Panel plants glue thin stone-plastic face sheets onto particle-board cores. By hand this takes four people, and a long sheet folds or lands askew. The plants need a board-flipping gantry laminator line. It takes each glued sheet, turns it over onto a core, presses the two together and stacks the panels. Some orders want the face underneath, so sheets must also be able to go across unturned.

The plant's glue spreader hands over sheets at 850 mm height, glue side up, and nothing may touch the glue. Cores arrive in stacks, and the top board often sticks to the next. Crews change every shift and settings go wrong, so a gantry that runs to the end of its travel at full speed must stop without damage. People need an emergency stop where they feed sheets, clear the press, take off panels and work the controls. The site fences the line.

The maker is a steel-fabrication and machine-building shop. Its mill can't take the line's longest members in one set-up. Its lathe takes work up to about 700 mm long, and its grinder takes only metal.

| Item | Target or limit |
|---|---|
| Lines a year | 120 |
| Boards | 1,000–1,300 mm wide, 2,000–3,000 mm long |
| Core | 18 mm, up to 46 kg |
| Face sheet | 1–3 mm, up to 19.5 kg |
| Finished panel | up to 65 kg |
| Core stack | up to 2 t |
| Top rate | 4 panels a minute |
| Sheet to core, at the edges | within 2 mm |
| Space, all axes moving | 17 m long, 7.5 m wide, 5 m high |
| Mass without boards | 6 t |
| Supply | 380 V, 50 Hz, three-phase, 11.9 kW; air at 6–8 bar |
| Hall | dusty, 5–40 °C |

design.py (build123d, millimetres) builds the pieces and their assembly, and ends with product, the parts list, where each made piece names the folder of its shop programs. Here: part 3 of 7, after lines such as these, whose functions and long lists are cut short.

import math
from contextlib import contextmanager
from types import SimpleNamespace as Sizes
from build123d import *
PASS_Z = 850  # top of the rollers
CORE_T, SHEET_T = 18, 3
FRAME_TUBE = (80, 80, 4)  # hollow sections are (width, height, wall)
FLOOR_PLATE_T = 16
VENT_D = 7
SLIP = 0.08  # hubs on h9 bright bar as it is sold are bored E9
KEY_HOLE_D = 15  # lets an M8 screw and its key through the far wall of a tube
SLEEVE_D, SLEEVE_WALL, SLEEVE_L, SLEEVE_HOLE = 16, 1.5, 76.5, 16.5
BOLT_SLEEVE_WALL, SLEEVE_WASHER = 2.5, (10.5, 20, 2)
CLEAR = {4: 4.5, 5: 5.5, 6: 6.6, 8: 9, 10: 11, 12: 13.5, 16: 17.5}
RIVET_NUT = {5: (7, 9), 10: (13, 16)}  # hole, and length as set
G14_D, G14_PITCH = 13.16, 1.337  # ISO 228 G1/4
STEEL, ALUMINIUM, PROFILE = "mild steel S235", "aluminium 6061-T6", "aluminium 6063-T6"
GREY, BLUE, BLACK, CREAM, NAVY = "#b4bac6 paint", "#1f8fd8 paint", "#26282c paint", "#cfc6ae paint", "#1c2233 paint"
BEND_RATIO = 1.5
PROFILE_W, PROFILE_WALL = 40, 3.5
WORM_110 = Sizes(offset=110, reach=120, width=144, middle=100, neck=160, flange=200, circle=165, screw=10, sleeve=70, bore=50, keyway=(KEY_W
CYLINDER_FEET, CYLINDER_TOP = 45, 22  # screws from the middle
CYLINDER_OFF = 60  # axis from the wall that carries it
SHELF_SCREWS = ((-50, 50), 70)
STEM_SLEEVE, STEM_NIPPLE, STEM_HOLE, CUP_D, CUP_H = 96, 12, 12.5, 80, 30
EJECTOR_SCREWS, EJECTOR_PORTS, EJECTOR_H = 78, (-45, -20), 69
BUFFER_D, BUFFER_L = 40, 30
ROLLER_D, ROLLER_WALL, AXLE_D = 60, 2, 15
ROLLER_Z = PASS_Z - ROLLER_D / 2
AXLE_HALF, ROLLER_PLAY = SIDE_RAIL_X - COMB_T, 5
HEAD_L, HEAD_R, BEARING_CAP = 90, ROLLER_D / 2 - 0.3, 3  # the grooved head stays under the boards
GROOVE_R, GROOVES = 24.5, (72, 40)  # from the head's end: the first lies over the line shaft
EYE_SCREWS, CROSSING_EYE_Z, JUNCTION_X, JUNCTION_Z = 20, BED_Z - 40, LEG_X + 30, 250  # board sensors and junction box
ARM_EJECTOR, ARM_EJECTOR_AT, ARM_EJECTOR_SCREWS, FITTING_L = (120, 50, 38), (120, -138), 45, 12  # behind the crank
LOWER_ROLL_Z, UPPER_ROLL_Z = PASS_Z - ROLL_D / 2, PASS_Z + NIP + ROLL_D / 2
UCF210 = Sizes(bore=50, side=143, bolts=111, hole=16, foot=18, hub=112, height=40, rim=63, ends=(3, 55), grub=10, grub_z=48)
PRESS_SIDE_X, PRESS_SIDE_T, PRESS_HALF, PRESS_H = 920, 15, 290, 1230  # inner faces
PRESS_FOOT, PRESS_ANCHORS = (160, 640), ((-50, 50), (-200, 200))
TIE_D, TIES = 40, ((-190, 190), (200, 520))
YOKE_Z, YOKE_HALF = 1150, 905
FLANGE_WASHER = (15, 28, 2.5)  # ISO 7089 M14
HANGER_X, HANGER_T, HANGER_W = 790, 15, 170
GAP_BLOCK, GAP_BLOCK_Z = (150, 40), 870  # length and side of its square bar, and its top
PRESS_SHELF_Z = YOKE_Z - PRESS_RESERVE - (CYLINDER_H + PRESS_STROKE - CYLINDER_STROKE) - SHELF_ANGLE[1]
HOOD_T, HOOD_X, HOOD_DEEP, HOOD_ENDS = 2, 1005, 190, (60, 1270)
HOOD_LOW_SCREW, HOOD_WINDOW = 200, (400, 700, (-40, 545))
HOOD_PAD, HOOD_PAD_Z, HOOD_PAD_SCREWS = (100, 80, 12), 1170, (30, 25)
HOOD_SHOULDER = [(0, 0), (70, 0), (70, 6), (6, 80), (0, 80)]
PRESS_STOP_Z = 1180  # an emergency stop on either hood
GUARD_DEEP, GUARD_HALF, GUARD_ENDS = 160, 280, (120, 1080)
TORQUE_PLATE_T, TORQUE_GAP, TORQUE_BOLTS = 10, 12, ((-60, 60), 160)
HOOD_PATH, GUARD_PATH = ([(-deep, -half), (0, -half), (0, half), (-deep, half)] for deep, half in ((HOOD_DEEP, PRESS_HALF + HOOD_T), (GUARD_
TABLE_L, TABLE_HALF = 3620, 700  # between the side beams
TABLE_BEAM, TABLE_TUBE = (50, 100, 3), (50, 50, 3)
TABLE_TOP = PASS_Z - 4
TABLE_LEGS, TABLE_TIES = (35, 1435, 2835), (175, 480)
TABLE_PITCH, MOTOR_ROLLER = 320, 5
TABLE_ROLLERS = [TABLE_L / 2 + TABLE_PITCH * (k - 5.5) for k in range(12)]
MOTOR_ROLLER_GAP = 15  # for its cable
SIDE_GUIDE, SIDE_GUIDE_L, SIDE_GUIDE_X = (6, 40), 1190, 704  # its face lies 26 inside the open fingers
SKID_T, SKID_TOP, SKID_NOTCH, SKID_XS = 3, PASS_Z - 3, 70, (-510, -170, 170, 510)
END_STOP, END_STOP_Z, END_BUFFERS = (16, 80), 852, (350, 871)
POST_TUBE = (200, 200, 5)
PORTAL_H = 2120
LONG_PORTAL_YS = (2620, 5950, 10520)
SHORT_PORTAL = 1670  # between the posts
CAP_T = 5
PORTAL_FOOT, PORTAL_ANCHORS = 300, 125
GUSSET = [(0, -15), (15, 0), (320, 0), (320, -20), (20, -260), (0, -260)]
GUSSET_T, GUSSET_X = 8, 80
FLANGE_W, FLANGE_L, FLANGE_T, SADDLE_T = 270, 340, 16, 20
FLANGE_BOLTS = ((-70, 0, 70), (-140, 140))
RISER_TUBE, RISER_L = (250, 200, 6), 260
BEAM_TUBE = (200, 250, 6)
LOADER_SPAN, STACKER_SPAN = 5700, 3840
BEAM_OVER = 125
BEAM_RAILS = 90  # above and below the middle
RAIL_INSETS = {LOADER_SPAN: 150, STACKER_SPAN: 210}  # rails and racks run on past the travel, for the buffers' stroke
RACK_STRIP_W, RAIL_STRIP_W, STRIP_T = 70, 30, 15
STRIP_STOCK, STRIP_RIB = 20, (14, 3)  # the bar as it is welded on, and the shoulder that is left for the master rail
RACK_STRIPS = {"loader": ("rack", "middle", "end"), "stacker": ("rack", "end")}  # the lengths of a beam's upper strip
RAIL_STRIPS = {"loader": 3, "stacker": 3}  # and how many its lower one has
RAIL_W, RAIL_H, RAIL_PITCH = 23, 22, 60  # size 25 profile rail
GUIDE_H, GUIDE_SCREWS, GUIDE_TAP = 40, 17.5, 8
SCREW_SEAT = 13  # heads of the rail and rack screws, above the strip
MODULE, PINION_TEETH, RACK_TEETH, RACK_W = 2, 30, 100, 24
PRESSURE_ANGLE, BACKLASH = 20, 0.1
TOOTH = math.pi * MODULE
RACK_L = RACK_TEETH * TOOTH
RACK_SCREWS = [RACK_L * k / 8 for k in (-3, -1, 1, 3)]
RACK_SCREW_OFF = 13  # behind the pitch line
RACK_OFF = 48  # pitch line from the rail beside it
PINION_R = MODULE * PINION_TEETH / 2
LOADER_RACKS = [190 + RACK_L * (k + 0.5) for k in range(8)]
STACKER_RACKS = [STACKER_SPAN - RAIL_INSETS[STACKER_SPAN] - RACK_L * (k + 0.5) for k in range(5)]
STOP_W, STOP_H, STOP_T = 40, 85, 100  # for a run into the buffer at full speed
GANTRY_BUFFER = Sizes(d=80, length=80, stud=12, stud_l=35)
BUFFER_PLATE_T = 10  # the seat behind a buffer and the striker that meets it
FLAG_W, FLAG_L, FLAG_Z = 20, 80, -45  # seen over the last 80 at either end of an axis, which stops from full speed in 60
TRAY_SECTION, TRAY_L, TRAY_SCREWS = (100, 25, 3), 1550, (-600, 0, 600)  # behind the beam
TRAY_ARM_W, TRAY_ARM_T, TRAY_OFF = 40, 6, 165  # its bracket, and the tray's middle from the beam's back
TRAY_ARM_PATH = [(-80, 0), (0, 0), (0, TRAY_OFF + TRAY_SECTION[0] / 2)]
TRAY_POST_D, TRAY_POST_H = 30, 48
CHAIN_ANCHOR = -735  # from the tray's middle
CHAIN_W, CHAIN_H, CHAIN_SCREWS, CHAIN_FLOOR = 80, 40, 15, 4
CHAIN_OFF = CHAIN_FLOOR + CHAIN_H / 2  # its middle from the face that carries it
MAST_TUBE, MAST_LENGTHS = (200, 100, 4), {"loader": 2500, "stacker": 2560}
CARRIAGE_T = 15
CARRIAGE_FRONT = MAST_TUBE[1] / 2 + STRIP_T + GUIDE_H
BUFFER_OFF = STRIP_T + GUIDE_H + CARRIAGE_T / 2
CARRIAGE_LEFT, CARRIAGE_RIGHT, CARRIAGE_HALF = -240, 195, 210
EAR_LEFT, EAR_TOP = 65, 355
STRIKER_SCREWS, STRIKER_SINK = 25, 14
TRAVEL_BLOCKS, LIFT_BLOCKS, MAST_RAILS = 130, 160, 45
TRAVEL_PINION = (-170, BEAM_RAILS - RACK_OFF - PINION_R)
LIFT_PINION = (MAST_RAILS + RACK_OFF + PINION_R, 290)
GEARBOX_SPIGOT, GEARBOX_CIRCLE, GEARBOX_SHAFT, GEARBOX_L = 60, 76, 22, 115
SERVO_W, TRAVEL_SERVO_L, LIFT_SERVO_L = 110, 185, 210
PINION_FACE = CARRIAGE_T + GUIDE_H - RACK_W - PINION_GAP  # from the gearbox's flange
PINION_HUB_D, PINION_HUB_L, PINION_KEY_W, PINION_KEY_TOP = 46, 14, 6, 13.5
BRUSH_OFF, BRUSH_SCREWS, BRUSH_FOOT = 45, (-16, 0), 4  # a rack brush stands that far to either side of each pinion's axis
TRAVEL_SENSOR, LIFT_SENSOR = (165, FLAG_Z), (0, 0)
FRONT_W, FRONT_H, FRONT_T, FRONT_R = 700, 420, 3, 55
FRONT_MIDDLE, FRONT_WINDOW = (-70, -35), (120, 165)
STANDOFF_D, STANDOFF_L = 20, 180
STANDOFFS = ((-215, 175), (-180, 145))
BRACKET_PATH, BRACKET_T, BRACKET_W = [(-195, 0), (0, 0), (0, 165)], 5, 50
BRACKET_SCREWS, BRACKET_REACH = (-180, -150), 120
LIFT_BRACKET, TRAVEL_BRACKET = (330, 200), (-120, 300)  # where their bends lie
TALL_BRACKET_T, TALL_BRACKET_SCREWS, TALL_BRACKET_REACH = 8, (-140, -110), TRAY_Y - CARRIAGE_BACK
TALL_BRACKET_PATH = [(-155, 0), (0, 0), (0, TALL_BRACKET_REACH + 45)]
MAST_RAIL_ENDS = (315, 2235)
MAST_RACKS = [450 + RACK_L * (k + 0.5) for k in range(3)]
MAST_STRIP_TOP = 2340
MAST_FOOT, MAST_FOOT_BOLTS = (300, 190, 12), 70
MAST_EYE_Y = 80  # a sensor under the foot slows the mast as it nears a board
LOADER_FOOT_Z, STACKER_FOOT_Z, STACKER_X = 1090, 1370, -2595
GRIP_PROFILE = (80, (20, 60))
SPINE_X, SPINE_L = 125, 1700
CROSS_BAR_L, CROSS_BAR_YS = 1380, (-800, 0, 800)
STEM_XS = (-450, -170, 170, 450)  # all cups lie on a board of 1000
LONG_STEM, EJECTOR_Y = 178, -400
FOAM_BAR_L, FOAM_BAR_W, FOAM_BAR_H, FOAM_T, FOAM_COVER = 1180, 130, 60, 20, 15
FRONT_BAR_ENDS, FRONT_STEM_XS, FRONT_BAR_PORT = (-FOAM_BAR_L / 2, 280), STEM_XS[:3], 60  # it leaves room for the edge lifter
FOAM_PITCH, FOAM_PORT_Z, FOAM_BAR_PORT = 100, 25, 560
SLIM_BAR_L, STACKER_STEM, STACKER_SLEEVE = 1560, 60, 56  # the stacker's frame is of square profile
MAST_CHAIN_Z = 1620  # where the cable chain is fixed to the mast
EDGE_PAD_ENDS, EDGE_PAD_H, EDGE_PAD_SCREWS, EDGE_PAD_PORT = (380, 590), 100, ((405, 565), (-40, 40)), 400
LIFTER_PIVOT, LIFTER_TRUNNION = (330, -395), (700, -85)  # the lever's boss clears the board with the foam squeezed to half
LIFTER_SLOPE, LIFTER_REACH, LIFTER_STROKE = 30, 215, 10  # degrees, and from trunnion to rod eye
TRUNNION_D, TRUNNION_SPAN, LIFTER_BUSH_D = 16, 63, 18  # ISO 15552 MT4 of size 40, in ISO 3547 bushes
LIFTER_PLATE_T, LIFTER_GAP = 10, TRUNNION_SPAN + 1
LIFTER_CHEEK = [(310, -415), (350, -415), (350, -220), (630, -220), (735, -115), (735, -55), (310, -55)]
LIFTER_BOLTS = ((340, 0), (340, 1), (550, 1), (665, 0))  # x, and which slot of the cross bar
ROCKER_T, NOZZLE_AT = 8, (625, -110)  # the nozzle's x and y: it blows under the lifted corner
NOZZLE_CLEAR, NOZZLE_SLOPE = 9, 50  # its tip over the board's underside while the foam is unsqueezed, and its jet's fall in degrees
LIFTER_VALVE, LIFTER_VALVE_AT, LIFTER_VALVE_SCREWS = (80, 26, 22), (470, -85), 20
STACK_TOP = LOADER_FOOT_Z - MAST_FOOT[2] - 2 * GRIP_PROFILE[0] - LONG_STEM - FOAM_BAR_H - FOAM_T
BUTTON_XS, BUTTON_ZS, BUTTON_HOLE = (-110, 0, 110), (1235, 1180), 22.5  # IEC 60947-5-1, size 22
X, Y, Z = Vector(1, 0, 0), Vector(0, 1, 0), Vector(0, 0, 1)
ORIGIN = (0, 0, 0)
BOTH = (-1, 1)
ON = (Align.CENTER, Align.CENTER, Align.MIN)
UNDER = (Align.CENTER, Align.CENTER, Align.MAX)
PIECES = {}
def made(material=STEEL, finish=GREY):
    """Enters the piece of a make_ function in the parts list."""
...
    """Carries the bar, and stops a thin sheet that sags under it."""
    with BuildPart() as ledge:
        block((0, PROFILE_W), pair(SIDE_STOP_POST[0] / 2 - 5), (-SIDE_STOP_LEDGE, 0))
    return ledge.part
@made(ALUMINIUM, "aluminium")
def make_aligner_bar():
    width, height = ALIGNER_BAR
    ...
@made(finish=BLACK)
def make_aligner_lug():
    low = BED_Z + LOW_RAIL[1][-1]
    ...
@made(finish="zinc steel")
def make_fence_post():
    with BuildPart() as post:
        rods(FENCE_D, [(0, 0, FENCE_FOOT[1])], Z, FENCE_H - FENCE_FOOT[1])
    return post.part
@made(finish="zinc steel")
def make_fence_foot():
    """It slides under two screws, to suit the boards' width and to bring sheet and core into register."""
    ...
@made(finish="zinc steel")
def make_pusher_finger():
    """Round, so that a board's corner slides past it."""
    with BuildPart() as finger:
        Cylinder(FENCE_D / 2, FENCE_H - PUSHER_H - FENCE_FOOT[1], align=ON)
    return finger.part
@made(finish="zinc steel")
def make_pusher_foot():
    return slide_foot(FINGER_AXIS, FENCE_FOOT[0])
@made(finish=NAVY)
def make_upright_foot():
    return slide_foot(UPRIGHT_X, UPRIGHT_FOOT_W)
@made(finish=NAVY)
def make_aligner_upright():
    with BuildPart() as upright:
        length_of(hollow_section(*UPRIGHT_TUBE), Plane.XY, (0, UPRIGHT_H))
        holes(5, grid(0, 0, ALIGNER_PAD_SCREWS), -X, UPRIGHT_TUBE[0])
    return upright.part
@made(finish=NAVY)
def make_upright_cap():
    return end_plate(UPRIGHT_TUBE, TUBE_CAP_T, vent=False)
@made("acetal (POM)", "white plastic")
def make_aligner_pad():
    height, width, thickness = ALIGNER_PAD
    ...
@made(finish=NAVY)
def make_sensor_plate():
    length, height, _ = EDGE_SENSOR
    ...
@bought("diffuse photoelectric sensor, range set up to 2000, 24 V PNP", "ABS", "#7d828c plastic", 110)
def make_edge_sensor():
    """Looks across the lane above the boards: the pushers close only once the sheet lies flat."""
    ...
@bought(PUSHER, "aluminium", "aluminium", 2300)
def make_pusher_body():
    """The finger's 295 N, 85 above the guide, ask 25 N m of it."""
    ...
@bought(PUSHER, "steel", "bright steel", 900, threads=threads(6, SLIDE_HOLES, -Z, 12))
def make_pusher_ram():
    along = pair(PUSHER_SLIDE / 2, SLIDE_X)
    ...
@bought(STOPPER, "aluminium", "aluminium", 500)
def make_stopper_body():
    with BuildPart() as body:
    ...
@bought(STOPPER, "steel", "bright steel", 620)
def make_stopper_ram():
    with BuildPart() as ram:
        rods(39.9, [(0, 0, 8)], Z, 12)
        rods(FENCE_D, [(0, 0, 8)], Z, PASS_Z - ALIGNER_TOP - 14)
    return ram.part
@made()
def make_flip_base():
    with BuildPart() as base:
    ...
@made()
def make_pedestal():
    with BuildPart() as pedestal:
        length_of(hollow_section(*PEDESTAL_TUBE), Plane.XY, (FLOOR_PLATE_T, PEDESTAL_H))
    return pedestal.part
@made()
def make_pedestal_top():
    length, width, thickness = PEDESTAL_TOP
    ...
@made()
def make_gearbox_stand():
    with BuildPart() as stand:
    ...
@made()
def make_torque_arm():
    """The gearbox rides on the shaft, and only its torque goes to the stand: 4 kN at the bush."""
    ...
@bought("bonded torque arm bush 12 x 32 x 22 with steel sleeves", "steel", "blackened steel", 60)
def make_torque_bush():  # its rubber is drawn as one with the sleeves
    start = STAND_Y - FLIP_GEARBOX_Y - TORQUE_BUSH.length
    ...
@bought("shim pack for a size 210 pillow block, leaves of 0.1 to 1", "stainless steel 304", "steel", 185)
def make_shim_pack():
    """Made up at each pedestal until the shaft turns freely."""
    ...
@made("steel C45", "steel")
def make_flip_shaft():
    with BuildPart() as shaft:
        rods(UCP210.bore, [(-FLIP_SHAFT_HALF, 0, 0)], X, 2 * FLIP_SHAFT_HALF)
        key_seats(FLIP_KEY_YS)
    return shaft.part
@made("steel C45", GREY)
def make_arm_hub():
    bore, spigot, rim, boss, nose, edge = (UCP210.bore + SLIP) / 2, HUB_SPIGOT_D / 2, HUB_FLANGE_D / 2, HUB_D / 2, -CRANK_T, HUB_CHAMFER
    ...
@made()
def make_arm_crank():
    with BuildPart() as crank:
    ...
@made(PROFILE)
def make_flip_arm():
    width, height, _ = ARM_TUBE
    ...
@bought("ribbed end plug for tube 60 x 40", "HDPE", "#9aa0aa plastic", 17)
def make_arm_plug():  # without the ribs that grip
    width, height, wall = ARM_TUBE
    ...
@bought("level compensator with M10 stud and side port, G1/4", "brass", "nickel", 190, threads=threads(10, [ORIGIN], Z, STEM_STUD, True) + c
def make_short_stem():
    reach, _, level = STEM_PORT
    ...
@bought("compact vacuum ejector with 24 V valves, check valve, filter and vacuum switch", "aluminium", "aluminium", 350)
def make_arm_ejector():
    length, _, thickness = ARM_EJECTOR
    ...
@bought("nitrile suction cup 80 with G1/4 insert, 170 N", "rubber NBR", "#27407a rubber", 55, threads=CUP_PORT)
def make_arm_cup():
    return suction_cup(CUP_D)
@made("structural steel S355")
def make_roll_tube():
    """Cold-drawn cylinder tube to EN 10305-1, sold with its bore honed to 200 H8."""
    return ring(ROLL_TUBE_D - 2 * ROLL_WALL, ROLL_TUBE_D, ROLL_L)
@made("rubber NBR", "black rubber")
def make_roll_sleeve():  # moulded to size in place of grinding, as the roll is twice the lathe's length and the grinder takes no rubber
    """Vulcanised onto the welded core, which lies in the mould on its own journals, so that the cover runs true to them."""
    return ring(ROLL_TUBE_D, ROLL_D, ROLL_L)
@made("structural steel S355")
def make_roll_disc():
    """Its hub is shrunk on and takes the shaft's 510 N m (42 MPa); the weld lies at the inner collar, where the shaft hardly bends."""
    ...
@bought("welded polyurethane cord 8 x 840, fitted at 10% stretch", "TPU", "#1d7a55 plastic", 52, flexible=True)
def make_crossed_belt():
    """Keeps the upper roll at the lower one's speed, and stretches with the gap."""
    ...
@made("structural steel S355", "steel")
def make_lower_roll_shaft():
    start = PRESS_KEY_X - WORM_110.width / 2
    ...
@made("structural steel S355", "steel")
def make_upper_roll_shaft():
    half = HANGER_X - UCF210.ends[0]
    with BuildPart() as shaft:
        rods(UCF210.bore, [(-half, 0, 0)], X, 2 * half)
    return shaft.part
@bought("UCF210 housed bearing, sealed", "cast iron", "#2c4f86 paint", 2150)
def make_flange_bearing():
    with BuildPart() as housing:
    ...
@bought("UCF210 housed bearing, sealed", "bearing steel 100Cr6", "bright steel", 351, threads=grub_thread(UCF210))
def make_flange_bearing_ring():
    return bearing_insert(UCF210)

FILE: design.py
PIECES["Flange washer"] = {"bought": "ISO7089 M14"}


def make_flange_washer():
    return ring(*FLANGE_WASHER)


PRESS_WORM = "worm gearbox size 110, 40:1, hollow shaft bored 50, with brake motor 1.5 kW 380 V 3.7 A 1400 rpm"


@bought(PRESS_WORM, "cast iron", "#1747a6 paint", 32000, threads=worm_threads(WORM_110))
def make_press_worm_gearbox():
    return worm_case(WORM_110)


@bought(PRESS_WORM, "steel C45", "steel", 2800)
def make_press_worm_output():
    return worm_sleeve(WORM_110)


@bought(PRESS_WORM, "aluminium", "#23283a paint", 21000)
def make_press_motor():
    return worm_motor(WORM_110)


def flange_bolts(x, z):
    return grid(x, pair(UCF210.bolts / 2), pair(UCF210.bolts / 2, z))


@made()
def make_press_side():
    with BuildPart() as side:
        block((0, PRESS_SIDE_T), pair(PRESS_HALF), (FLOOR_PLATE_T, PRESS_H))
        holes(UCF210.bore + 20, [(0, 0, LOWER_ROLL_Z)], X, PRESS_SIDE_T)
        holes(CLEAR[16], grid(0, *TIES), X, PRESS_SIDE_T)
        holes(14, flange_bolts(0, LOWER_ROLL_Z), X, PRESS_SIDE_T)
        holes(12, grid(0, TORQUE_BOLTS[0], LOWER_ROLL_Z + TORQUE_BOLTS[1]), X, PRESS_SIDE_T)
        holes(8, grid(0, SHELF_SCREWS[0], PRESS_SHELF_Z + SHELF_SCREWS[1]), X, PRESS_SIDE_T)
        for edge in BOTH:
            blind_taps(6, [(PRESS_SIDE_T / 2, edge * PRESS_HALF, HOOD_LOW_SCREW)], Y * -edge, 16)
            block((0, PRESS_SIDE_T), (edge * PRESS_HALF, edge * (PRESS_HALF - HOOD_PAD[2])), (HOOD_PAD_Z - HOOD_PAD[1] / 2, PRESS_H), Mode.SUBTRACT)
    return side.part


HOOD_PAD_HOLES = grid(pair(HOOD_PAD_SCREWS[0]), 0, pair(HOOD_PAD_SCREWS[1], HOOD_PAD_Z))
HOOD_SEAT = PRESS_SIDE_X + PRESS_SIDE_T / 2 - HOOD_X
GAP_SCREW_X = HANGER_X + HANGER_T / 2


@made()
def make_hood_pad():
    width, height, thickness = HOOD_PAD
    with BuildPart() as pad:
        block(pair(width / 2), (-thickness, 0), pair(height / 2, HOOD_PAD_Z))
        fillet(pad.edges().filter_by(Axis.Y), 6)
        holes(8, HOOD_PAD_HOLES, -Y, thickness)
    return pad.part


@made()
def make_gap_block():
    length, side = GAP_BLOCK
    with BuildPart() as bar:
        block((-length, 0), pair(side / 2), (-side, 0))
        holes(16, [(GAP_SCREW_X - PRESS_SIDE_X, 0, 0)], -Z, side)
    return bar.part


@made()
def make_press_foot():
    with BuildPart() as foot:
        with BuildSketch():
            RectangleRounded(*PRESS_FOOT, 10)
        extrude(amount=FLOOR_PLATE_T)
        holes(CLEAR[16], grid(*PRESS_ANCHORS, 0), Z, FLOOR_PLATE_T)
    return foot.part


@made()
def make_press_tie():
    return tapped_bar(TIE_D, 2 * PRESS_SIDE_X, 16, 30)


@made()
def make_yoke():
    half = FRAME_TUBE[1] / 2
    with BuildPart() as yoke:
        length_of(hollow_section(*FRAME_TUBE), Plane.YZ, pair(YOKE_HALF))
        holes(CLEAR[8], grid(pair(PRESS_SIDE_X - CYLINDER_OFF), pair(CYLINDER_TOP), -half), Z, half)
        holes(KEY_HOLE_D, grid(pair(PRESS_SIDE_X - CYLINDER_OFF), pair(CYLINDER_TOP), half), -Z, half)
    return yoke.part


@made()
def make_roll_hanger():
    low, neck = UPPER_ROLL_Z - HANGER_W / 2, FRAME_TUBE[0] / 2 - 2 * FRAME_TUBE[2]
    side = [(HANGER_W / 2, low), (HANGER_W / 2, low + HANGER_W), (neck, YOKE_Z)]
    with BuildPart() as hanger:
        length_of(outline(side + [(-y, z) for y, z in side[::-1]]), Plane.YZ, (0, HANGER_T))
        holes(14, flange_bolts(0, UPPER_ROLL_Z), X, HANGER_T)
    return hanger.part


@made()
def make_torque_plate():
    with BuildPart() as plate:
        block(pair(90), (-90, TORQUE_BOLTS[1] + 25), (0, TORQUE_PLATE_T))
        fillet(plate.edges().filter_by(Axis.Z), 20)
        holes(UCF210.bore + 20, [ORIGIN], Z, TORQUE_PLATE_T)
        holes(CLEAR[10], grid(on_circle(WORM_110.circle), on_circle(WORM_110.circle), 0), Z, TORQUE_PLATE_T)
        holes(CLEAR[12], grid(*TORQUE_BOLTS, 0), Z, TORQUE_PLATE_T)
    return plate.part


@made()
def make_torque_spacer():
    with BuildPart() as spacer:
        with BuildSketch():
            SlotCenterToCenter(2 * TORQUE_BOLTS[0][1], 44)
        extrude(amount=TORQUE_GAP)
        holes(CLEAR[12], grid(TORQUE_BOLTS[0], 0, 0), Z, TORQUE_GAP)
    return spacer.part


@made("steel DC01")
def make_press_hood():
    with BuildPart() as hood:
        length_of(folded_section(HOOD_PATH, HOOD_T), Plane.XY, HOOD_ENDS)
        front = Vector(HOOD_SEAT, -PRESS_HALF - HOOD_T)
        holes(CLEAR[6], [front + Z * HOOD_LOW_SCREW], Y, -2 * front.Y)
        holes(CLEAR[8], [front + p for p in HOOD_PAD_HOLES], Y, -2 * front.Y)
        holes(BUTTON_HOLE, [(0, 0, PRESS_STOP_Z)], -X, HOOD_T)
    return hood.part


@made("steel DC01")
def make_drive_hood():
    width, height, middle = HOOD_WINDOW
    with BuildPart() as hood:
        add(make_press_hood())
        with BuildSketch(Plane.YZ):
            with Locations(middle):
                RectangleRounded(width, height, 10)
        extrude(amount=-HOOD_T, mode=Mode.SUBTRACT)
    return hood.part


@made("steel DC01")
def make_drive_guard():
    with BuildPart() as guard:
        length_of(folded_section(GUARD_PATH, HOOD_T), Plane.XY, GUARD_ENDS)
        with BuildSketch(Plane.YZ):  # vents
            with Locations((0, GUARD_ENDS[1] - 150)), GridLocations(0, 24, 1, 6):
                SlotOverall(300, 8)
        extrude(amount=-HOOD_T, mode=Mode.SUBTRACT)
    return guard.part


@made("steel DC01")
def make_hood_shoulder():
    with BuildPart() as shoulder:
        length_of(outline(HOOD_SHOULDER), Plane.XZ, pair(HOOD_T / 2))
    return shoulder.part


def hood_lid(path):
    with BuildPart() as lid:
        extrude(outline(path), amount=HOOD_T)
        fillet(lid.edges().filter_by(Axis.Z), (BEND_RATIO + 1) * HOOD_T)
    return lid.part


@made("steel DC01")
def make_hood_lid():
    return hood_lid(HOOD_PATH)


@made("steel DC01")
def make_guard_lid():
    return hood_lid(GUARD_PATH)


# ---- Roller tables

@made(finish=CREAM)
def make_table_beam():
    width, height, _ = TABLE_BEAM
    spots = grid(0, [y - TABLE_L / 2 for y in TABLE_ROLLERS], ROLLER_Z - TABLE_TOP + height / 2)
    with BuildPart() as beam:
        length_of(hollow_section(height, width, TABLE_BEAM[2]), Plane.ZX, pair(TABLE_L / 2))
        holes(CLEAR[8], spots, -X, width)
        holes(KEY_HOLE_D, spots, X, width)  # the axle's screw goes in through the outer wall
    return beam.part


def table_tube(length):
    with BuildPart() as tube:
        length_of(hollow_section(*TABLE_TUBE), Plane.XY, (0, length))
        holes(VENT_D, [(0, 0, length / 2)], X, TABLE_TUBE[0])
    return tube.part


@made(finish=CREAM)
def make_table_leg():
    return table_tube(TABLE_TOP - TABLE_BEAM[1] - FLOOR_PLATE_T)


@made(finish=CREAM)
def make_table_cross_tie():
    with BuildPart() as tie:
        add(table_tube(2 * TABLE_HALF))
        holes(RIVET_NUT[5][0], grid(0, 0, pair(EYE_SCREWS, TABLE_HALF)), -X, TABLE_TUBE[0])  # for a board sensor
    return tie.part


@made(finish=CREAM)
def make_table_long_tie():
    return table_tube(TABLE_LEGS[1] - TABLE_LEGS[0] - TABLE_TUBE[0])


@made(finish=CREAM)
def make_side_guide():
    with BuildPart() as guide_bar:
        block(pair(SIDE_GUIDE[0] / 2), (0, SIDE_GUIDE_L), (0, SIDE_GUIDE[1]))
    return guide_bar.part


@made(finish=CREAM)
def make_skid():
    """Half a table long; keeps the edge of a thin sheet from diving between the rollers."""
    with BuildPart() as skid:
        with BuildSketch(Plane.YZ):
            with Locations((0, SKID_TOP)):
                Rectangle(TABLE_L / 2, SKID_TOP - TABLE_TOP + TABLE_BEAM[1], align=(Align.MIN, Align.MAX))
            with Locations(*[(y - TABLE_L / 2, PASS_Z) for y in TABLE_ROLLERS if y > TABLE_L / 2]):
                SlotCenterToCenter(ROLLER_D, SKID_NOTCH, rotation=90, mode=Mode.SUBTRACT)
        extrude(amount=SKID_T / 2, both=True)
    return skid.part


@made(finish=CREAM)
def make_end_stop():
    thickness, height = END_STOP
    with BuildPart() as bar:
        block(pair(TABLE_HALF + TABLE_BEAM[0]), (0, thickness), pair(height / 2, END_STOP_Z))
        holes(8, grid(pair(END_BUFFERS[0]), 0, END_BUFFERS[1]), Y, thickness)
    return bar.part


@bought(TABLE_ROLLER, "steel", "steel", 1950, threads=axle_threads(TABLE_HALF))
def make_table_roller_axle():
    return roller_axle(TABLE_HALF)


@bought(TABLE_ROLLER, "steel", "#7d6a55 paint", 4100)
def make_table_roller_tube():
    return roller_shell(TABLE_HALF, headed=False)


@bought(OUTFEED_ROLLER, "steel", "steel", 1950, threads=axle_threads(TABLE_HALF))
def make_outfeed_roller_axle():
    return roller_axle(TABLE_HALF)


@bought(OUTFEED_ROLLER, "steel", "zinc steel", 3770)
def make_outfeed_roller_tube():
    return roller_shell(TABLE_HALF, headed=True)


@bought(OUTFEED_ROLLER, "PA6", "#e9e4d0 plastic", 120)
def make_outfeed_roller_head():
    return roller_head(TABLE_HALF)


@bought("welded polyurethane cord 5 x 735, fitted at 10% stretch", "TPU", "#1d7a55 plastic", 18, flexible=True)
def make_outfeed_belt():
    return slave_belt(TABLE_PITCH)


ROLLER_MOTOR = "motor roller 60 x 1400 with two belt grooves, 24 V 50 W, 42:1, driver built in"


@bought(ROLLER_MOTOR, "steel", "steel", 2400, threads=axle_threads(TABLE_HALF))
def make_motor_roller_stator():
    with BuildPart() as stator:
        add(Pos(0, 0, -TABLE_HALF) * tapped_bar(AXLE_D, 2 * TABLE_HALF, 8, 20))
        rods(44, [(0, 0, TABLE_HALF - 40)], -Z, 250)
    return stator.part


@bought(ROLLER_MOTOR, "steel", "zinc steel", 4200)
def make_motor_roller_shell():
    rim, bore, head, tail = ROLLER_D / 2, AXLE_D / 2 + 0.05, ROLLER_PLAY - TABLE_HALF, TABLE_HALF - MOTOR_ROLLER_GAP
    room = [(bore, TABLE_HALF - 39.9), (rim - ROLLER_WALL, TABLE_HALF - 39.9), (rim - ROLLER_WALL, TABLE_HALF - 290.1), (bore, TABLE_HALF - 290.1)]
    hollow = [(bore, TABLE_HALF - 300), (rim - ROLLER_WALL, TABLE_HALF - 300), (rim - ROLLER_WALL, head + HEAD_L), (bore, head + HEAD_L)]
    with BuildPart() as shell:
        spin([(bore, head), (rim, head), *[p for z in sorted(GROOVES) for p in belt_groove(head + z)], (rim, tail), (bore, tail), *room, *hollow])
    return shell.part


# ---- Portals and beams

@made()
def make_portal_foot():
    with BuildPart() as foot:
        with BuildSketch():
            RectangleRounded(PORTAL_FOOT, PORTAL_FOOT, 10)
        extrude(amount=FLOOR_PLATE_T)
        holes(CLEAR[16], grid(pair(PORTAL_ANCHORS), pair(PORTAL_ANCHORS), 0), Z, FLOOR_PLATE_T)
    return foot.part


@made()
def make_portal_post():
    with BuildPart() as post:
        length_of(hollow_section(*POST_TUBE), Plane.XY, (FLOOR_PLATE_T, PORTAL_H))
    return post.part


@made()
def make_post_cap():
    return end_plate(POST_TUBE, CAP_T)


def girder(between):
    with BuildPart() as tube:
        length_of(hollow_section(*POST_TUBE), Plane.ZX, pair((between - POST_TUBE[1]) / 2))
        holes(VENT_D, [ORIGIN], -Z, POST_TUBE[0])
    return tube.part


@made()
def make_short_girder():
    return girder(SHORT_PORTAL)


@made()
def make_front_girder():
    return girder(LONG_PORTAL_YS[1] - LONG_PORTAL_YS[0])


@made()
def make_rear_girder():
    return girder(LONG_PORTAL_YS[2] - LONG_PORTAL_YS[1])


@made()
def make_gusset():
    with BuildPart() as gusset:
        length_of(outline(GUSSET), Plane.YZ, pair(GUSSET_T / 2))
    return gusset.part


def flange_plate(thickness, hole):
    with BuildPart() as plate:
        with BuildSketch():
            RectangleRounded(FLANGE_W, FLANGE_L, 8)
        extrude(amount=thickness)
        holes(hole, grid(*FLANGE_BOLTS, 0), Z, thickness)
    return plate.part


@made()
def make_saddle():
    return flange_plate(SADDLE_T, 16)


@made()
def make_flange():
    return flange_plate(FLANGE_T, CLEAR[16])


@made()
def make_riser():
    with BuildPart() as riser:
        length_of(hollow_section(*RISER_TUBE), Plane.XY, (0, RISER_L))
        holes(VENT_D, [(0, 0, RISER_L / 2)], Y, RISER_TUBE[1])
    return riser.part

def beam(span):
    with BuildPart() as tube:
        length_of(hollow_section(*BEAM_TUBE), Plane.YZ, (-BEAM_OVER, span + BEAM_OVER))
    return tube.part


@made()
def make_loader_beam():
    return beam(LOADER_SPAN)


@made()
def make_stacker_beam():
    return beam(STACKER_SPAN)


@made()
def make_beam_cap():
    return end_plate(BEAM_TUBE, CAP_T)


def rail_ends(span):
    return RAIL_INSETS[span], span - RAIL_INSETS[span]


def rail_screws(ends):
    return row(ends[0] + RAIL_PITCH / 2, RAIL_PITCH, int((ends[1] - ends[0]) / RAIL_PITCH))


def rack_screws(racks):
    return [middle + x for middle in racks for x in RACK_SCREWS]


def strip_lengths(span, count):
    first, last = rail_ends(span)
    cuts = [first + RAIL_PITCH * ((last - first) * k // (count * RAIL_PITCH)) for k in range(count + 1)]
    return list(zip(cuts, cuts[1:]))


def seating_strip(ends, rail, racks=()):
    """Flat bar along x, milled level with its partner after welding and tapped for a rail on y = 0. Racks lie behind the shoulder, and are set to the pinion in their holes."""
    width = RACK_STRIP_W if racks else RAIL_STRIP_W
    taps = grid(rail_screws(rail), 0, STRIP_T / 2) + grid(rack_screws(racks), RACK_SCREW_OFF - RACK_OFF, STRIP_T / 2)
    with BuildPart() as strip:
        block(ends, (RAIL_STRIP_W / 2 - width, RAIL_STRIP_W / 2), pair(STRIP_T / 2))
        if racks:
            block(ends, (-RAIL_W / 2 - STRIP_RIB[0], -RAIL_W / 2), (0, STRIP_T / 2 + STRIP_RIB[1]))
        holes(6, [p for p in taps if ends[0] < p[0] < ends[1]], -Z, STRIP_T)
    return strip.part


# A beam is longer than the mill's table: its strips are butted lengths, and it is moved on and clocked in for each
def loader_rack_length(k):
    return seating_strip(strip_lengths(LOADER_SPAN, len(RACK_STRIPS["loader"]))[k], rail_ends(LOADER_SPAN), LOADER_RACKS)


def stacker_rack_length(k):
    return seating_strip(strip_lengths(STACKER_SPAN, len(RACK_STRIPS["stacker"]))[k], rail_ends(STACKER_SPAN), STACKER_RACKS)


@made()
def make_loader_rack_strip():
    return loader_rack_length(0)


@made()
def make_loader_middle_strip():
    return loader_rack_length(1)


@made()
def make_loader_end_strip():
    return loader_rack_length(2)


@made()
def make_loader_rail_strip():
    return seating_strip(strip_lengths(LOADER_SPAN, RAIL_STRIPS["loader"])[0], rail_ends(LOADER_SPAN))


@made()
def make_stacker_rack_strip():
    return stacker_rack_length(0)


@made()
def make_stacker_end_strip():
    return stacker_rack_length(1)


@made()
def make_stacker_rail_strip():
    return seating_strip(strip_lengths(STACKER_SPAN, RAIL_STRIPS["stacker"])[0], rail_ends(STACKER_SPAN))


@made()
def make_mast_rack_strip():
    return seating_strip((MAST_RAIL_ENDS[0], MAST_STRIP_TOP), MAST_RAIL_ENDS, MAST_RACKS)


@made()
def make_mirrored_rack_strip():
    with BuildPart() as strip:
        add(make_mast_rack_strip())
        mirror(about=Plane.YZ, mode=Mode.REPLACE)
    return strip.part


@made()
def make_mast_rail_strip():
    return seating_strip(MAST_RAIL_ENDS, MAST_RAIL_ENDS)


def rail_section(play=0):
    half, waist = RAIL_W / 2 + play, 8.3 + play
    side = [(half, 0), (half, 10), (waist, 13), (waist, 15), (half, 18), (half, RAIL_H + play)]
    return outline(side + [(-a, b) for a, b in side[::-1]])


def guide_rail(ends):
    with BuildPart() as rail:
        length_of(rail_section(), Plane.YZ, ends)
        with Locations(*grid(rail_screws(ends), 0, RAIL_H)):
            CounterBoreHole(3.5, 5.5, RAIL_H - SCREW_SEAT, RAIL_H)
    return rail.part


GUIDE = "linear guide size 25, rail cut to length, sealed blocks of 26.5 kN"


@bought(GUIDE, "bearing steel", "ground steel", 17300)
def make_loader_rail():
    return guide_rail(rail_ends(LOADER_SPAN))


@bought(GUIDE, "bearing steel", "ground steel", 11000)
def make_stacker_rail():
    return guide_rail(rail_ends(STACKER_SPAN))


@bought(GUIDE, "bearing steel", "ground steel", 6200)
def make_mast_rail():
    return guide_rail(MAST_RAIL_ENDS)


GUIDE_HOLES = grid(pair(GUIDE_SCREWS), pair(GUIDE_SCREWS), GUIDE_H)


@bought(GUIDE, "bearing steel", "ground steel", 510, threads=threads(6, GUIDE_HOLES, -Z, GUIDE_TAP))
def make_guide_block():
    with BuildPart() as slider:
        block(pair(29), pair(24), (5.5, GUIDE_H))
        block(pair(42), pair(23), (5.5, GUIDE_H - 2))  # end caps with wipers
        extrude(Plane.YZ * rail_section(0.05), amount=42, both=True, mode=Mode.SUBTRACT)
        holes(6, GUIDE_HOLES, -Z, GUIDE_TAP)
    return slider.part


def gear_rack(lengths):  # the butted lengths of an axis are drawn as one
    """Its pitch line lies on x and its teeth point to -y; each length ends in the middle of a gap."""
    lean, half = math.tan(math.radians(PRESSURE_ANGLE)), TOOTH / 4 - BACKLASH / 2
    back, root, end = RACK_W - MODULE, 1.25 * MODULE, lengths * RACK_L / 2
    flank = [(half + lean * y, y) for y in (-MODULE, root)]
    tooth = [(-a, y) for a, y in flank[::-1]] + flank
    teeth = [(x + a, y) for x in row(TOOTH / 2 - end, TOOTH, lengths * RACK_TEETH) for a, y in tooth]
    with BuildPart() as rack:
        extrude(outline([(-end, back), (-end, root), *teeth, (end, root), (end, back)]), amount=RACK_W)
        with Locations(*grid(rack_holes(lengths), RACK_SCREW_OFF, RACK_W)):
            CounterBoreHole(3.5, 5.5, RACK_W - SCREW_SEAT, RACK_W)
    return rack.part


def rack_holes(lengths):
    return rack_screws(row((1 - lengths) * RACK_L / 2, RACK_L, lengths))


def bought_rack(places):
    return bought(f"gear rack, module 2, 24 x 24, hardened and ground, {len(places)} lengths of {RACK_TEETH} teeth", "steel C45", "blackened steel", 2500 * len(places))


@bought_rack(LOADER_RACKS)
def make_loader_rack():
    return gear_rack(len(LOADER_RACKS))


@bought_rack(STACKER_RACKS)
def make_stacker_rack():
    return gear_rack(len(STACKER_RACKS))


@bought_rack(MAST_RACKS)
def make_mast_rack():
    return gear_rack(len(MAST_RACKS))


@bought("spur pinion, module 2, 30 teeth, hardened and ground, bored 22 with keyway and set screw", "case-hardening steel 16MnCr5", "blackened steel", 600, threads=threads(6, [(PINION_HUB_D / 2, 0, -PINION_HUB_L / 2)], -X, 9))
def make_pinion():
    pressure = math.radians(PRESSURE_ANGLE)
    base = PINION_R * math.cos(pressure)

    def flank(tooth, side, radius):
        roll = math.acos(min(base / radius, 1))
        half = (TOOTH - BACKLASH) / 4 / PINION_R + math.tan(pressure) - pressure - math.tan(roll) + roll
        angle = 2 * math.pi * tooth / PINION_TEETH + side * half
        return radius * math.cos(angle), radius * math.sin(angle)

    radii = (PINION_R - 1.25 * MODULE, PINION_R, PINION_R + MODULE)
    with BuildPart() as pinion:
        with BuildSketch():
            with BuildLine():
                for k in range(PINION_TEETH):
                    for side in BOTH:
                        ThreePointArc(*[flank(k, side, r) for r in radii])
                    Line(flank(k, -1, radii[2]), flank(k, 1, radii[2]))
                    Line(flank(k, 1, radii[0]), flank(k + 1, -1, radii[0]))
            make_face()
        extrude(amount=RACK_W, dir=Z)
        Cylinder(PINION_HUB_D / 2, PINION_HUB_L, align=UNDER)
        holes(GEARBOX_SHAFT, [(0, 0, RACK_W)], -Z, RACK_W + PINION_HUB_L)
        holes(6, [(PINION_KEY_TOP, 0, -PINION_HUB_L / 2)], X, PINION_HUB_D)
        block((0, PINION_KEY_TOP + 0.3), pair(PINION_KEY_W / 2), (-PINION_HUB_L, RACK_W), Mode.SUBTRACT)
    return pinion.part


@bought("rack brush with nylon bristles", "PA6", "black plastic", 10)
def make_rack_brush():
    """Stands on the carriage plate, with the pinion's axis on y = 0. Its bristles are drawn to the teeth's tips, and reach on into the gaps."""
    with BuildPart() as brush:
        block(pair(7), (-24, 22), (0, BRUSH_FOOT))
        block(pair(5), (8, 22), (0, 39))
        block(pair(3), (22, PINION_R - MODULE - 0.1), (16, 39))
        holes(CLEAR[5], grid(0, BRUSH_SCREWS, 0), Z, BRUSH_FOOT)
    return brush.part


GEARBOX_HOLES = grid(on_circle(GEARBOX_CIRCLE), on_circle(GEARBOX_CIRCLE), 0)


def planetary_case():
    with BuildPart() as case:
        block(pair(SERVO_W / 2), pair(SERVO_W / 2), (-GEARBOX_L, 30 - GEARBOX_L))
        chamfer(case.edges().filter_by(Axis.Z), 8)
        Cylinder(45, GEARBOX_L, align=UNDER)
        Cylinder(GEARBOX_SPIGOT / 2 - 0.02, 4, align=ON)
        holes(30.1, [(0, 0, 4)], -Z, 30)
        holes(60.2, [(0, 0, -25.9)], -Z, 40.2)  # room of the planet carrier
        holes(6, GEARBOX_HOLES, -Z, 14)
    return case.part


def planetary_output():
    with BuildPart() as shaft:
        end = PINION_FACE + RACK_W
        shoulder = PINION_FACE - PINION_HUB_L
        spin([(0, -66), (30, -66), (30, -26), (15, -26), (15, shoulder), (GEARBOX_SHAFT / 2, shoulder), (GEARBOX_SHAFT / 2, end - 1), (GEARBOX_SHAFT / 2 - 1, end), (0, end)])
        block((0, PINION_KEY_TOP), pair(PINION_KEY_W / 2), (shoulder + 2, end - 4))
    return shaft.part


def servo_motor(length):
    back = -GEARBOX_L - length
    with BuildPart() as motor:
        block(pair(SERVO_W / 2), pair(SERVO_W / 2), (back, -GEARBOX_L))
        chamfer(motor.edges().filter_by(Axis.Z), 16)
        rods(80, [(0, 0, back)], -Z, 30)  # encoder
        rods(26, [(0, 0, back + 30)], Y, SERVO_W / 2 + 22)  # power socket
        rods(18, [(0, 0, back - 15)], Y, SERVO_W / 2 + 5)  # encoder socket
    return motor.part


TRAVEL_SERVO = "servo motor 1 kW 380 V 3.2 N m 3000 rpm, absolute encoder, 24 V brake, with planetary gearbox 10:1"
LIFT_SERVO = "servo motor 1.5 kW 380 V 4.8 N m 3000 rpm, absolute encoder, 24 V brake, with planetary gearbox 15:1"


@bought(TRAVEL_SERVO, "aluminium", BLACK, 6000)
def make_travel_motor():
    return servo_motor(TRAVEL_SERVO_L)


@bought(TRAVEL_SERVO, "steel", "aluminium", 2700, threads=threads(6, GEARBOX_HOLES, -Z, 14))
def make_travel_gearbox():
    return planetary_case()


@bought(TRAVEL_SERVO, "alloy steel 42CrMo4", "steel", 1100)
def make_travel_output():
    return planetary_output()


@bought(LIFT_SERVO, "aluminium", BLACK, 7500)
def make_lift_motor():
    return servo_motor(LIFT_SERVO_L)


@bought(LIFT_SERVO, "steel", "aluminium", 3200, threads=threads(6, GEARBOX_HOLES, -Z, 14))
def make_lift_gearbox():
    return planetary_case()


@bought(LIFT_SERVO, "alloy steel 42CrMo4", "steel", 1100)
def make_lift_output():
    return planetary_output()


@made()
def make_stop_block():
    with BuildPart() as stop:
        block((0, STOP_H), pair(STOP_W / 2), (-STOP_T, 0))
        blind_taps(GANTRY_BUFFER.stud, [(BUFFER_OFF, 0, 0)], -Z, 30)
    return stop.part


@bought("polyurethane buffer 40 x 30 with M8 stud", "polyurethane", "#b59a3c plastic", 70, threads=threads(8, [ORIGIN], -Z, 16, True))
def make_buffer():
    with BuildPart() as buffer:
        Cylinder(BUFFER_D / 2, BUFFER_L, align=ON)
        chamfer(buffer.edges().group_by(Axis.Z)[-1], 5)
        Cylinder(4, 16, align=UNDER)
    return buffer.part


@bought("cellular polyurethane buffer 80 x 80 with M12 stud, 500 J", "polyurethane", "#b59a3c plastic", 400, threads=threads(GANTRY_BUFFER.stud, [ORIGIN], -Z, GANTRY_BUFFER.stud_l, True))
def make_gantry_buffer():
    with BuildPart() as buffer:
        Cylinder(GANTRY_BUFFER.d / 2, GANTRY_BUFFER.length, align=ON)
        chamfer(buffer.edges().group_by(Axis.Z)[-1], 5)
        Cylinder(GANTRY_BUFFER.stud / 2, GANTRY_BUFFER.stud_l, align=UNDER)
    return buffer.part


@made()
def make_buffer_seat():
    """Backs the buffer's whole base on the narrower stop block."""
    return ring(CLEAR[GANTRY_BUFFER.stud], GANTRY_BUFFER.d, BUFFER_PLATE_T)


@made(finish=BLUE)
def make_striker():
    """Stands across the carriage plate's edge, and meets the buffer's whole face."""
    with BuildPart() as striker:
        Cylinder(GANTRY_BUFFER.d / 2, BUFFER_PLATE_T, align=ON)
        with Locations(*grid(pair(STRIKER_SCREWS), 0, BUFFER_PLATE_T)):
            CounterSinkHole(CLEAR[6] / 2, STRIKER_SINK / 2, counter_sink_angle=90)
    return striker.part


@made()
def make_home_flag():
    with BuildPart() as flag:
        Box(FLAG_L, FLAG_W, FLAG_W, align=ON)
    return flag.part


@made()
def make_tray_post():
    with BuildPart() as post:
        Cylinder(TRAY_POST_D / 2, TRAY_POST_H, align=ON)
        blind_taps(5, [(0, 0, TRAY_POST_H)], -Z, 12)
    return post.part


@made()
def make_tray_arm():
    with BuildPart() as arm:
        length_of(folded_section(TRAY_ARM_PATH, TRAY_ARM_T), Plane.XY, pair(TRAY_ARM_W / 2))
        holes(5, [(0, TRAY_OFF, 0)], -X, TRAY_ARM_T)
    return arm.part


def channel(width, height, wall):
    side = [(width / 2, 0), (width / 2, height), (width / 2 - wall, height), (width / 2 - wall, wall)]
    return side + [(-a, b) for a, b in side[::-1]]


@made(PROFILE, "aluminium")
def make_chain_tray():
    wall = TRAY_SECTION[2]
    with BuildPart() as tray:
        length_of(outline(channel(*TRAY_SECTION)), Plane.YZ, pair(TRAY_L / 2))
        holes(CLEAR[5], grid(TRAY_SCREWS, 0, 0), Z, wall)
        holes(RIVET_NUT[5][0], grid(CHAIN_ANCHOR, pair(CHAIN_SCREWS), 0), Z, wall)
    return tray.part


@bought("cable chain end link 25 x 75", "PA6-GF30", "black plastic", 60)
def make_chain_end():
    with BuildPart() as end:
        Box(50, CHAIN_W + 2 * CHAIN_FLOOR, CHAIN_H + CHAIN_FLOOR, align=ON)
        block(pair(25), pair(CHAIN_W / 2), pair(CHAIN_H / 2, CHAIN_OFF), Mode.SUBTRACT)
        holes(CLEAR[5], grid(0, pair(CHAIN_SCREWS), 0), Z, CHAIN_FLOOR)
        holes(12, [(0, -CHAIN_W, CHAIN_OFF)], Y, 2 * CHAIN_W)
    return end.part


# ---- Carriages, masts and cup frames

def block_screws(x, z, y):
    """The sixteen screws of four guide blocks at +-x, +-z."""
    return grid(pair(GUIDE_SCREWS, -x) + pair(GUIDE_SCREWS, x), y, pair(GUIDE_SCREWS, -z) + pair(GUIDE_SCREWS, z))


STRIKER_EDGES = [  # left, right, top and bottom: the striker's place, the way it faces, and the way the edge runs
    (X * CARRIAGE_LEFT, -X, Z),
    (X * CARRIAGE_RIGHT, X, Z),
    (Z * CARRIAGE_HALF, Z, X),
    (Z * -CARRIAGE_HALF, -Z, X),
]


@made(finish=BLUE)
def make_carriage_plate():
    face = -CARRIAGE_T / 2
    with BuildPart() as plate:
        with BuildSketch(Plane.XZ) as blank:
            Polygon((CARRIAGE_LEFT, -CARRIAGE_HALF), (CARRIAGE_RIGHT, -CARRIAGE_HALF), (CARRIAGE_RIGHT, EAR_TOP), (EAR_LEFT, EAR_TOP), (EAR_LEFT, CARRIAGE_HALF), (CARRIAGE_LEFT, CARRIAGE_HALF), align=None)
            fillet(blank.vertices(), 20)
        extrude(amount=CARRIAGE_T / 2, both=True)
        for x, z in (TRAVEL_PINION, LIFT_PINION):
            holes(GEARBOX_SPIGOT, [(x, face, z)], Y, CARRIAGE_T)
            holes(CLEAR[6], grid(on_circle(GEARBOX_CIRCLE, x), face, on_circle(GEARBOX_CIRCLE, z)), Y, CARRIAGE_T)
        holes(CLEAR[6], block_screws(TRAVEL_BLOCKS, BEAM_RAILS, face) + block_screws(MAST_RAILS, LIFT_BLOCKS, face), Y, CARRIAGE_T)
        holes(CLEAR[8], grid(STANDOFFS[0], face, STANDOFFS[1]), Y, CARRIAGE_T)
        holes(12, [(x, face, z) for x, z in (TRAVEL_SENSOR, LIFT_SENSOR)], Y, CARRIAGE_T)
        holes(6, [(LIFT_BRACKET[0] + s, face, LIFT_BRACKET[1]) for s in BRACKET_SCREWS], Y, CARRIAGE_T)
        holes(6, [(TRAVEL_BRACKET[0], face, TRAVEL_BRACKET[1] + s) for s in TALL_BRACKET_SCREWS], Y, CARRIAGE_T)
        holes(5, [(TRAVEL_PINION[0] + off, face, TRAVEL_PINION[1] + s) for off in pair(BRUSH_OFF) for s in BRUSH_SCREWS], Y, CARRIAGE_T)
        holes(5, [(LIFT_PINION[0] - s, face, LIFT_PINION[1] + off) for off in pair(BRUSH_OFF) for s in BRUSH_SCREWS], Y, CARRIAGE_T)
        for place, out, along in STRIKER_EDGES:
            blind_taps(6, [place + along * s for s in pair(STRIKER_SCREWS)], -out, 14)
    return plate.part


@made(finish="#2f9fe6 paint")
def make_carriage_front():
    with BuildPart() as front:
        with BuildSketch(Plane.XZ):
            with Locations(FRONT_MIDDLE):
                RectangleRounded(FRONT_W, FRONT_H, FRONT_R)
            with Locations(TRAVEL_PINION):
                RectangleRounded(*FRONT_WINDOW, 10, mode=Mode.SUBTRACT)
        extrude(amount=FRONT_T / 2, both=True)
        holes(CLEAR[8], grid(STANDOFFS[0], -FRONT_T / 2, STANDOFFS[1]), Y, FRONT_T)
    return front.part


@made(ALUMINIUM, "aluminium")
def make_standoff():
    return tapped_bar(STANDOFF_D, STANDOFF_L, 8, 20)


def chain_bracket(path, thickness, screw_xs, reach):
    with BuildPart() as bracket:
        length_of(folded_section(path, thickness), Plane.XY, pair(BRACKET_W / 2))
        holes(CLEAR[6], grid(screw_xs, 0, 0), Y, thickness)
        holes(5, grid(0, pair(CHAIN_SCREWS, reach), 0), -X, thickness)
    return bracket.part


@made(finish=BLACK)
def make_chain_bracket():
    return chain_bracket(BRACKET_PATH, BRACKET_T, BRACKET_SCREWS, BRACKET_REACH)


@made(finish=BLACK)
def make_tall_chain_bracket():
    return chain_bracket(TALL_BRACKET_PATH, TALL_BRACKET_T, TALL_BRACKET_SCREWS, TALL_BRACKET_REACH)


MAST_CHAIN_Y = CARRIAGE_FRONT - BRACKET_REACH


def mast_tube(length):
    with BuildPart() as mast:
        length_of(hollow_section(*MAST_TUBE), Plane.XY, (0, length))
        holes(RIVET_NUT[5][0], grid(-MAST_TUBE[0] / 2, pair(CHAIN_SCREWS, MAST_CHAIN_Y), MAST_CHAIN_Z), X, MAST_TUBE[0])
    return mast.part


@made()
def make_mast():
    return mast_tube(MAST_LENGTHS["loader"])


@made()
def make_stacker_mast():
    return mast_tube(MAST_LENGTHS["stacker"])


@made()
def make_mast_cap():
    return end_plate(MAST_TUBE, CAP_T)


@made()
def make_mast_foot():
    width, depth, thickness = MAST_FOOT
    with BuildPart() as foot:
        with BuildSketch():
            RectangleRounded(width, depth, 10)
        extrude(amount=-thickness)
        holes(CLEAR[10], grid(pair(SPINE_X), [0, *pair(MAST_FOOT_BOLTS)], 0), -Z, thickness)
        holes(5, grid(pair(EYE_SCREWS), MAST_EYE_Y, 0), -Z, thickness)
    return foot.part


SPINE_BOLTS = (*CROSS_BAR_YS, *pair(MAST_FOOT_BOLTS))


@made(PROFILE, "aluminium")
def make_grip_spine():
    height, slots = GRIP_PROFILE
    with BuildPart() as spine:
        length_of(slot_section(height, slots), Plane.YZ, pair(SPINE_L / 2))
        holes(CLEAR[10], grid(SPINE_BOLTS, 0, 0), Z, height)
        holes(SLEEVE_HOLE, grid(SPINE_BOLTS, 0, 0), Z, SLEEVE_L)
        holes(8, grid(pair(EJECTOR_SCREWS, EJECTOR_Y), -PROFILE_W / 2, slots[1]), Y, PROFILE_W)
    return spine.part


def cross_bar(stem_xs, taps=()):
    height, slots = GRIP_PROFILE
    with BuildPart() as bar:
        length_of(slot_section(height, slots), Plane.YZ, pair(CROSS_BAR_L / 2))
        holes(CLEAR[10], grid(pair(SPINE_X), 0, 0), Z, height)
        holes(STEM_HOLE, grid(stem_xs, 0, 0), Z, height)
        holes(SLEEVE_HOLE, grid([*stem_xs, *pair(SPINE_X)], 0, height), -Z, SLEEVE_L)
        for x, slot in taps:
            holes(8, [(x, -PROFILE_W / 2, slots[slot])], Y, PROFILE_W)
    return bar.part


@made(PROFILE, "aluminium")
def make_grip_cross_bar():
    return cross_bar(STEM_XS)


@made(PROFILE, "aluminium")
def make_front_cross_bar():
    return cross_bar(FRONT_STEM_XS, LIFTER_BOLTS)


@made(PROFILE, "aluminium")
def make_stacker_spine():
    half = PROFILE_W / 2
    with BuildPart() as spine:
        length_of(outline(square_profile()), Plane.YZ, pair(SPINE_L / 2))
        holes(CLEAR[10], grid(CROSS_BAR_YS, 0, -half), Z, PROFILE_W)
        holes(10, grid(pair(MAST_FOOT_BOLTS), 0, -half), Z, PROFILE_W)
        holes(8, grid(pair(EJECTOR_SCREWS, EJECTOR_Y), -half, 0), Y, PROFILE_W)
    return spine.part


@made(PROFILE, "aluminium")
def make_stacker_cross_bar():
    half = PROFILE_W / 2
    with BuildPart() as bar:
        length_of(outline(square_profile()), Plane.YZ, pair(SLIM_BAR_L / 2))
        holes(10, grid(pair(SPINE_X), 0, -half), Z, PROFILE_W)
        holes(STEM_HOLE, grid(STEM_XS, 0, -half), Z, PROFILE_W)
    return bar.part


@bought("level compensator M12, G1/4, long", "brass", "nickel", 260, threads=stem_threads(LONG_STEM, STEM_SLEEVE))
def make_long_stem():
    return spring_stem(LONG_STEM, STEM_SLEEVE)


@bought("level compensator M12, G1/4, short", "brass", "nickel", 130, threads=stem_threads(STACKER_STEM, STACKER_SLEEVE))
def make_stacker_stem():
    return spring_stem(STACKER_STEM, STACKER_SLEEVE)


@bought("silicone suction cup 80 with G1/4 insert, 170 N", "silicone", "black rubber", 55, threads=CUP_PORT)
def make_stacker_cup():
    return suction_cup(CUP_D)


def foam_cells(ends, height):
    count = round((ends[1] - ends[0]) / FOAM_PITCH)
    return grid(row((sum(ends) - FOAM_PITCH * (count - 1)) / 2, FOAM_PITCH, count), 0, -height)


def gripper_body(ends, height, tap_d, taps, port_x):
    """The hollow section of an area gripper, hanging under z = 0."""
    with BuildPart() as bar:
        block(ends, pair(FOAM_BAR_W / 2), (-height, 0))
        chamfer(bar.edges().filter_by(Axis.X).group_by(Axis.Z)[-1], 6)
        block(ends, pair(FOAM_BAR_W / 2 - 4), (-12, 4 - height), Mode.SUBTRACT)
        holes(tap_d, taps, -Z, 12)
        holes(8, foam_cells(ends, height), Z, 4)
        mouth = [(port_x, -FOAM_BAR_W / 2 - FITTING_L, FOAM_PORT_Z - height)]
        rods(16, mouth, Y, FITTING_L)
        holes(8, mouth, Y, FITTING_L + 4)
    return bar.part


def gripper_mat(ends, height):
    with BuildPart() as mat:
        block((ends[0] - FOAM_COVER, ends[1] + FOAM_COVER), pair(FOAM_BAR_W / 2), (-height - FOAM_T, 0))
        block(ends, pair(FOAM_BAR_W / 2), (-height, 0), Mode.SUBTRACT)  # leaves the end covers
        holes(30, foam_cells(ends, height), -Z, FOAM_T)
    return mat.part


FOAM_GRIPPER, FRONT_GRIPPER, EDGE_GRIPPER = (f"area vacuum gripper {length} x 130 with check valves and foam mat" for length in (1200, 900, 240))
EDGE_PAD_HOLES = grid(*EDGE_PAD_SCREWS, 0)


@bought(FOAM_GRIPPER, "aluminium", "aluminium", 5200, threads=threads(G14_D, grid(STEM_XS, 0, 0), -Z, 12, pitch=G14_PITCH))
def make_suction_bar():
    return gripper_body(pair(FOAM_BAR_L / 2), FOAM_BAR_H, G14_D, grid(STEM_XS, 0, 0), FOAM_BAR_PORT)


@bought(FOAM_GRIPPER, "foam", "black rubber", 600)
def make_suction_mat():
    return gripper_mat(pair(FOAM_BAR_L / 2), FOAM_BAR_H)


@bought(FRONT_GRIPPER, "aluminium", "aluminium", 3900, threads=threads(G14_D, grid(FRONT_STEM_XS, 0, 0), -Z, 12, pitch=G14_PITCH))
def make_front_suction_bar():
    return gripper_body(FRONT_BAR_ENDS, FOAM_BAR_H, G14_D, grid(FRONT_STEM_XS, 0, 0), FRONT_BAR_PORT)


@bought(FRONT_GRIPPER, "foam", "black rubber", 460)
def make_front_suction_mat():
    return gripper_mat(FRONT_BAR_ENDS, FOAM_BAR_H)


# ---- Edge lifter; y counts from its middle plane

GRIP_UNDER = -MAST_FOOT[2] - 2 * GRIP_PROFILE[0]
LIFTER_Y = CROSS_BAR_YS[0] - PROFILE_W / 2 - LIFTER_PLATE_T - LIFTER_GAP / 2
EDGE_PAD_TOP = STACK_TOP - LOADER_FOOT_Z + FOAM_T + EDGE_PAD_H
ROCKER_TOP = EDGE_PAD_TOP + ROCKER_T
LIFTER_WAY = X.rotate(Axis.Y, -LIFTER_SLOPE)
PAD_PIVOT, TRUNNION, VALVE_SEAT = (Vector(x, 0, z) for x, z in (LIFTER_PIVOT, LIFTER_TRUNNION, LIFTER_VALVE_AT))
ROD_EYE = TRUNNION - LIFTER_WAY * LIFTER_REACH
CHEEK_BOLTS = [Vector(x, 0, GRIP_UNDER + GRIP_PROFILE[1][slot]) for x, slot in LIFTER_BOLTS]
HUB_SCREW_Y = TRUNNION_SPAN / 2 - 12
NOZZLE_DROP = ROCKER_T + EDGE_PAD_H + FOAM_T + CORE_T - NOZZLE_CLEAR


@bought(EDGE_GRIPPER, "aluminium", "aluminium", 1150, threads=threads(6, EDGE_PAD_HOLES, -Z, 12))
def make_edge_pad():
    return gripper_body(EDGE_PAD_ENDS, EDGE_PAD_H, 6, EDGE_PAD_HOLES, EDGE_PAD_PORT)


@bought(EDGE_GRIPPER, "foam", "black rubber", 170)
def make_edge_pad_mat():
    return gripper_mat(EDGE_PAD_ENDS, EDGE_PAD_H)


@made(ALUMINIUM, "aluminium")
def make_lifter_cheek():
    face = Y * -LIFTER_PLATE_T / 2
    with BuildPart() as cheek:
        with BuildSketch(Plane.XZ) as blank:
            Polygon(*LIFTER_CHEEK, align=None)
            fillet(blank.vertices(), 15)
        extrude(amount=LIFTER_PLATE_T / 2, both=True)
        holes(LIFTER_BUSH_D, [face + PAD_PIVOT, face + TRUNNION], Y, LIFTER_PLATE_T)
        holes(CLEAR[8], [face + p for p in CHEEK_BOLTS], Y, LIFTER_PLATE_T)
        holes(4, [face + VALVE_SEAT + X * x for x in pair(LIFTER_VALVE_SCREWS)], Y, LIFTER_PLATE_T)
    return cheek.part


@made(finish="zinc steel")
def make_lifter_spacer():
    return ring(SLEEVE_D - 2 * BOLT_SLEEVE_WALL, SLEEVE_D, LIFTER_GAP)


@bought("wrapped plain bush 16 x 18 x 10 with PTFE lining, ISO 3547", "steel", "steel", 4)
def make_lifter_bush():
    return ring(TRUNNION_D + SLIP, LIFTER_BUSH_D + 0.04, LIFTER_PLATE_T)
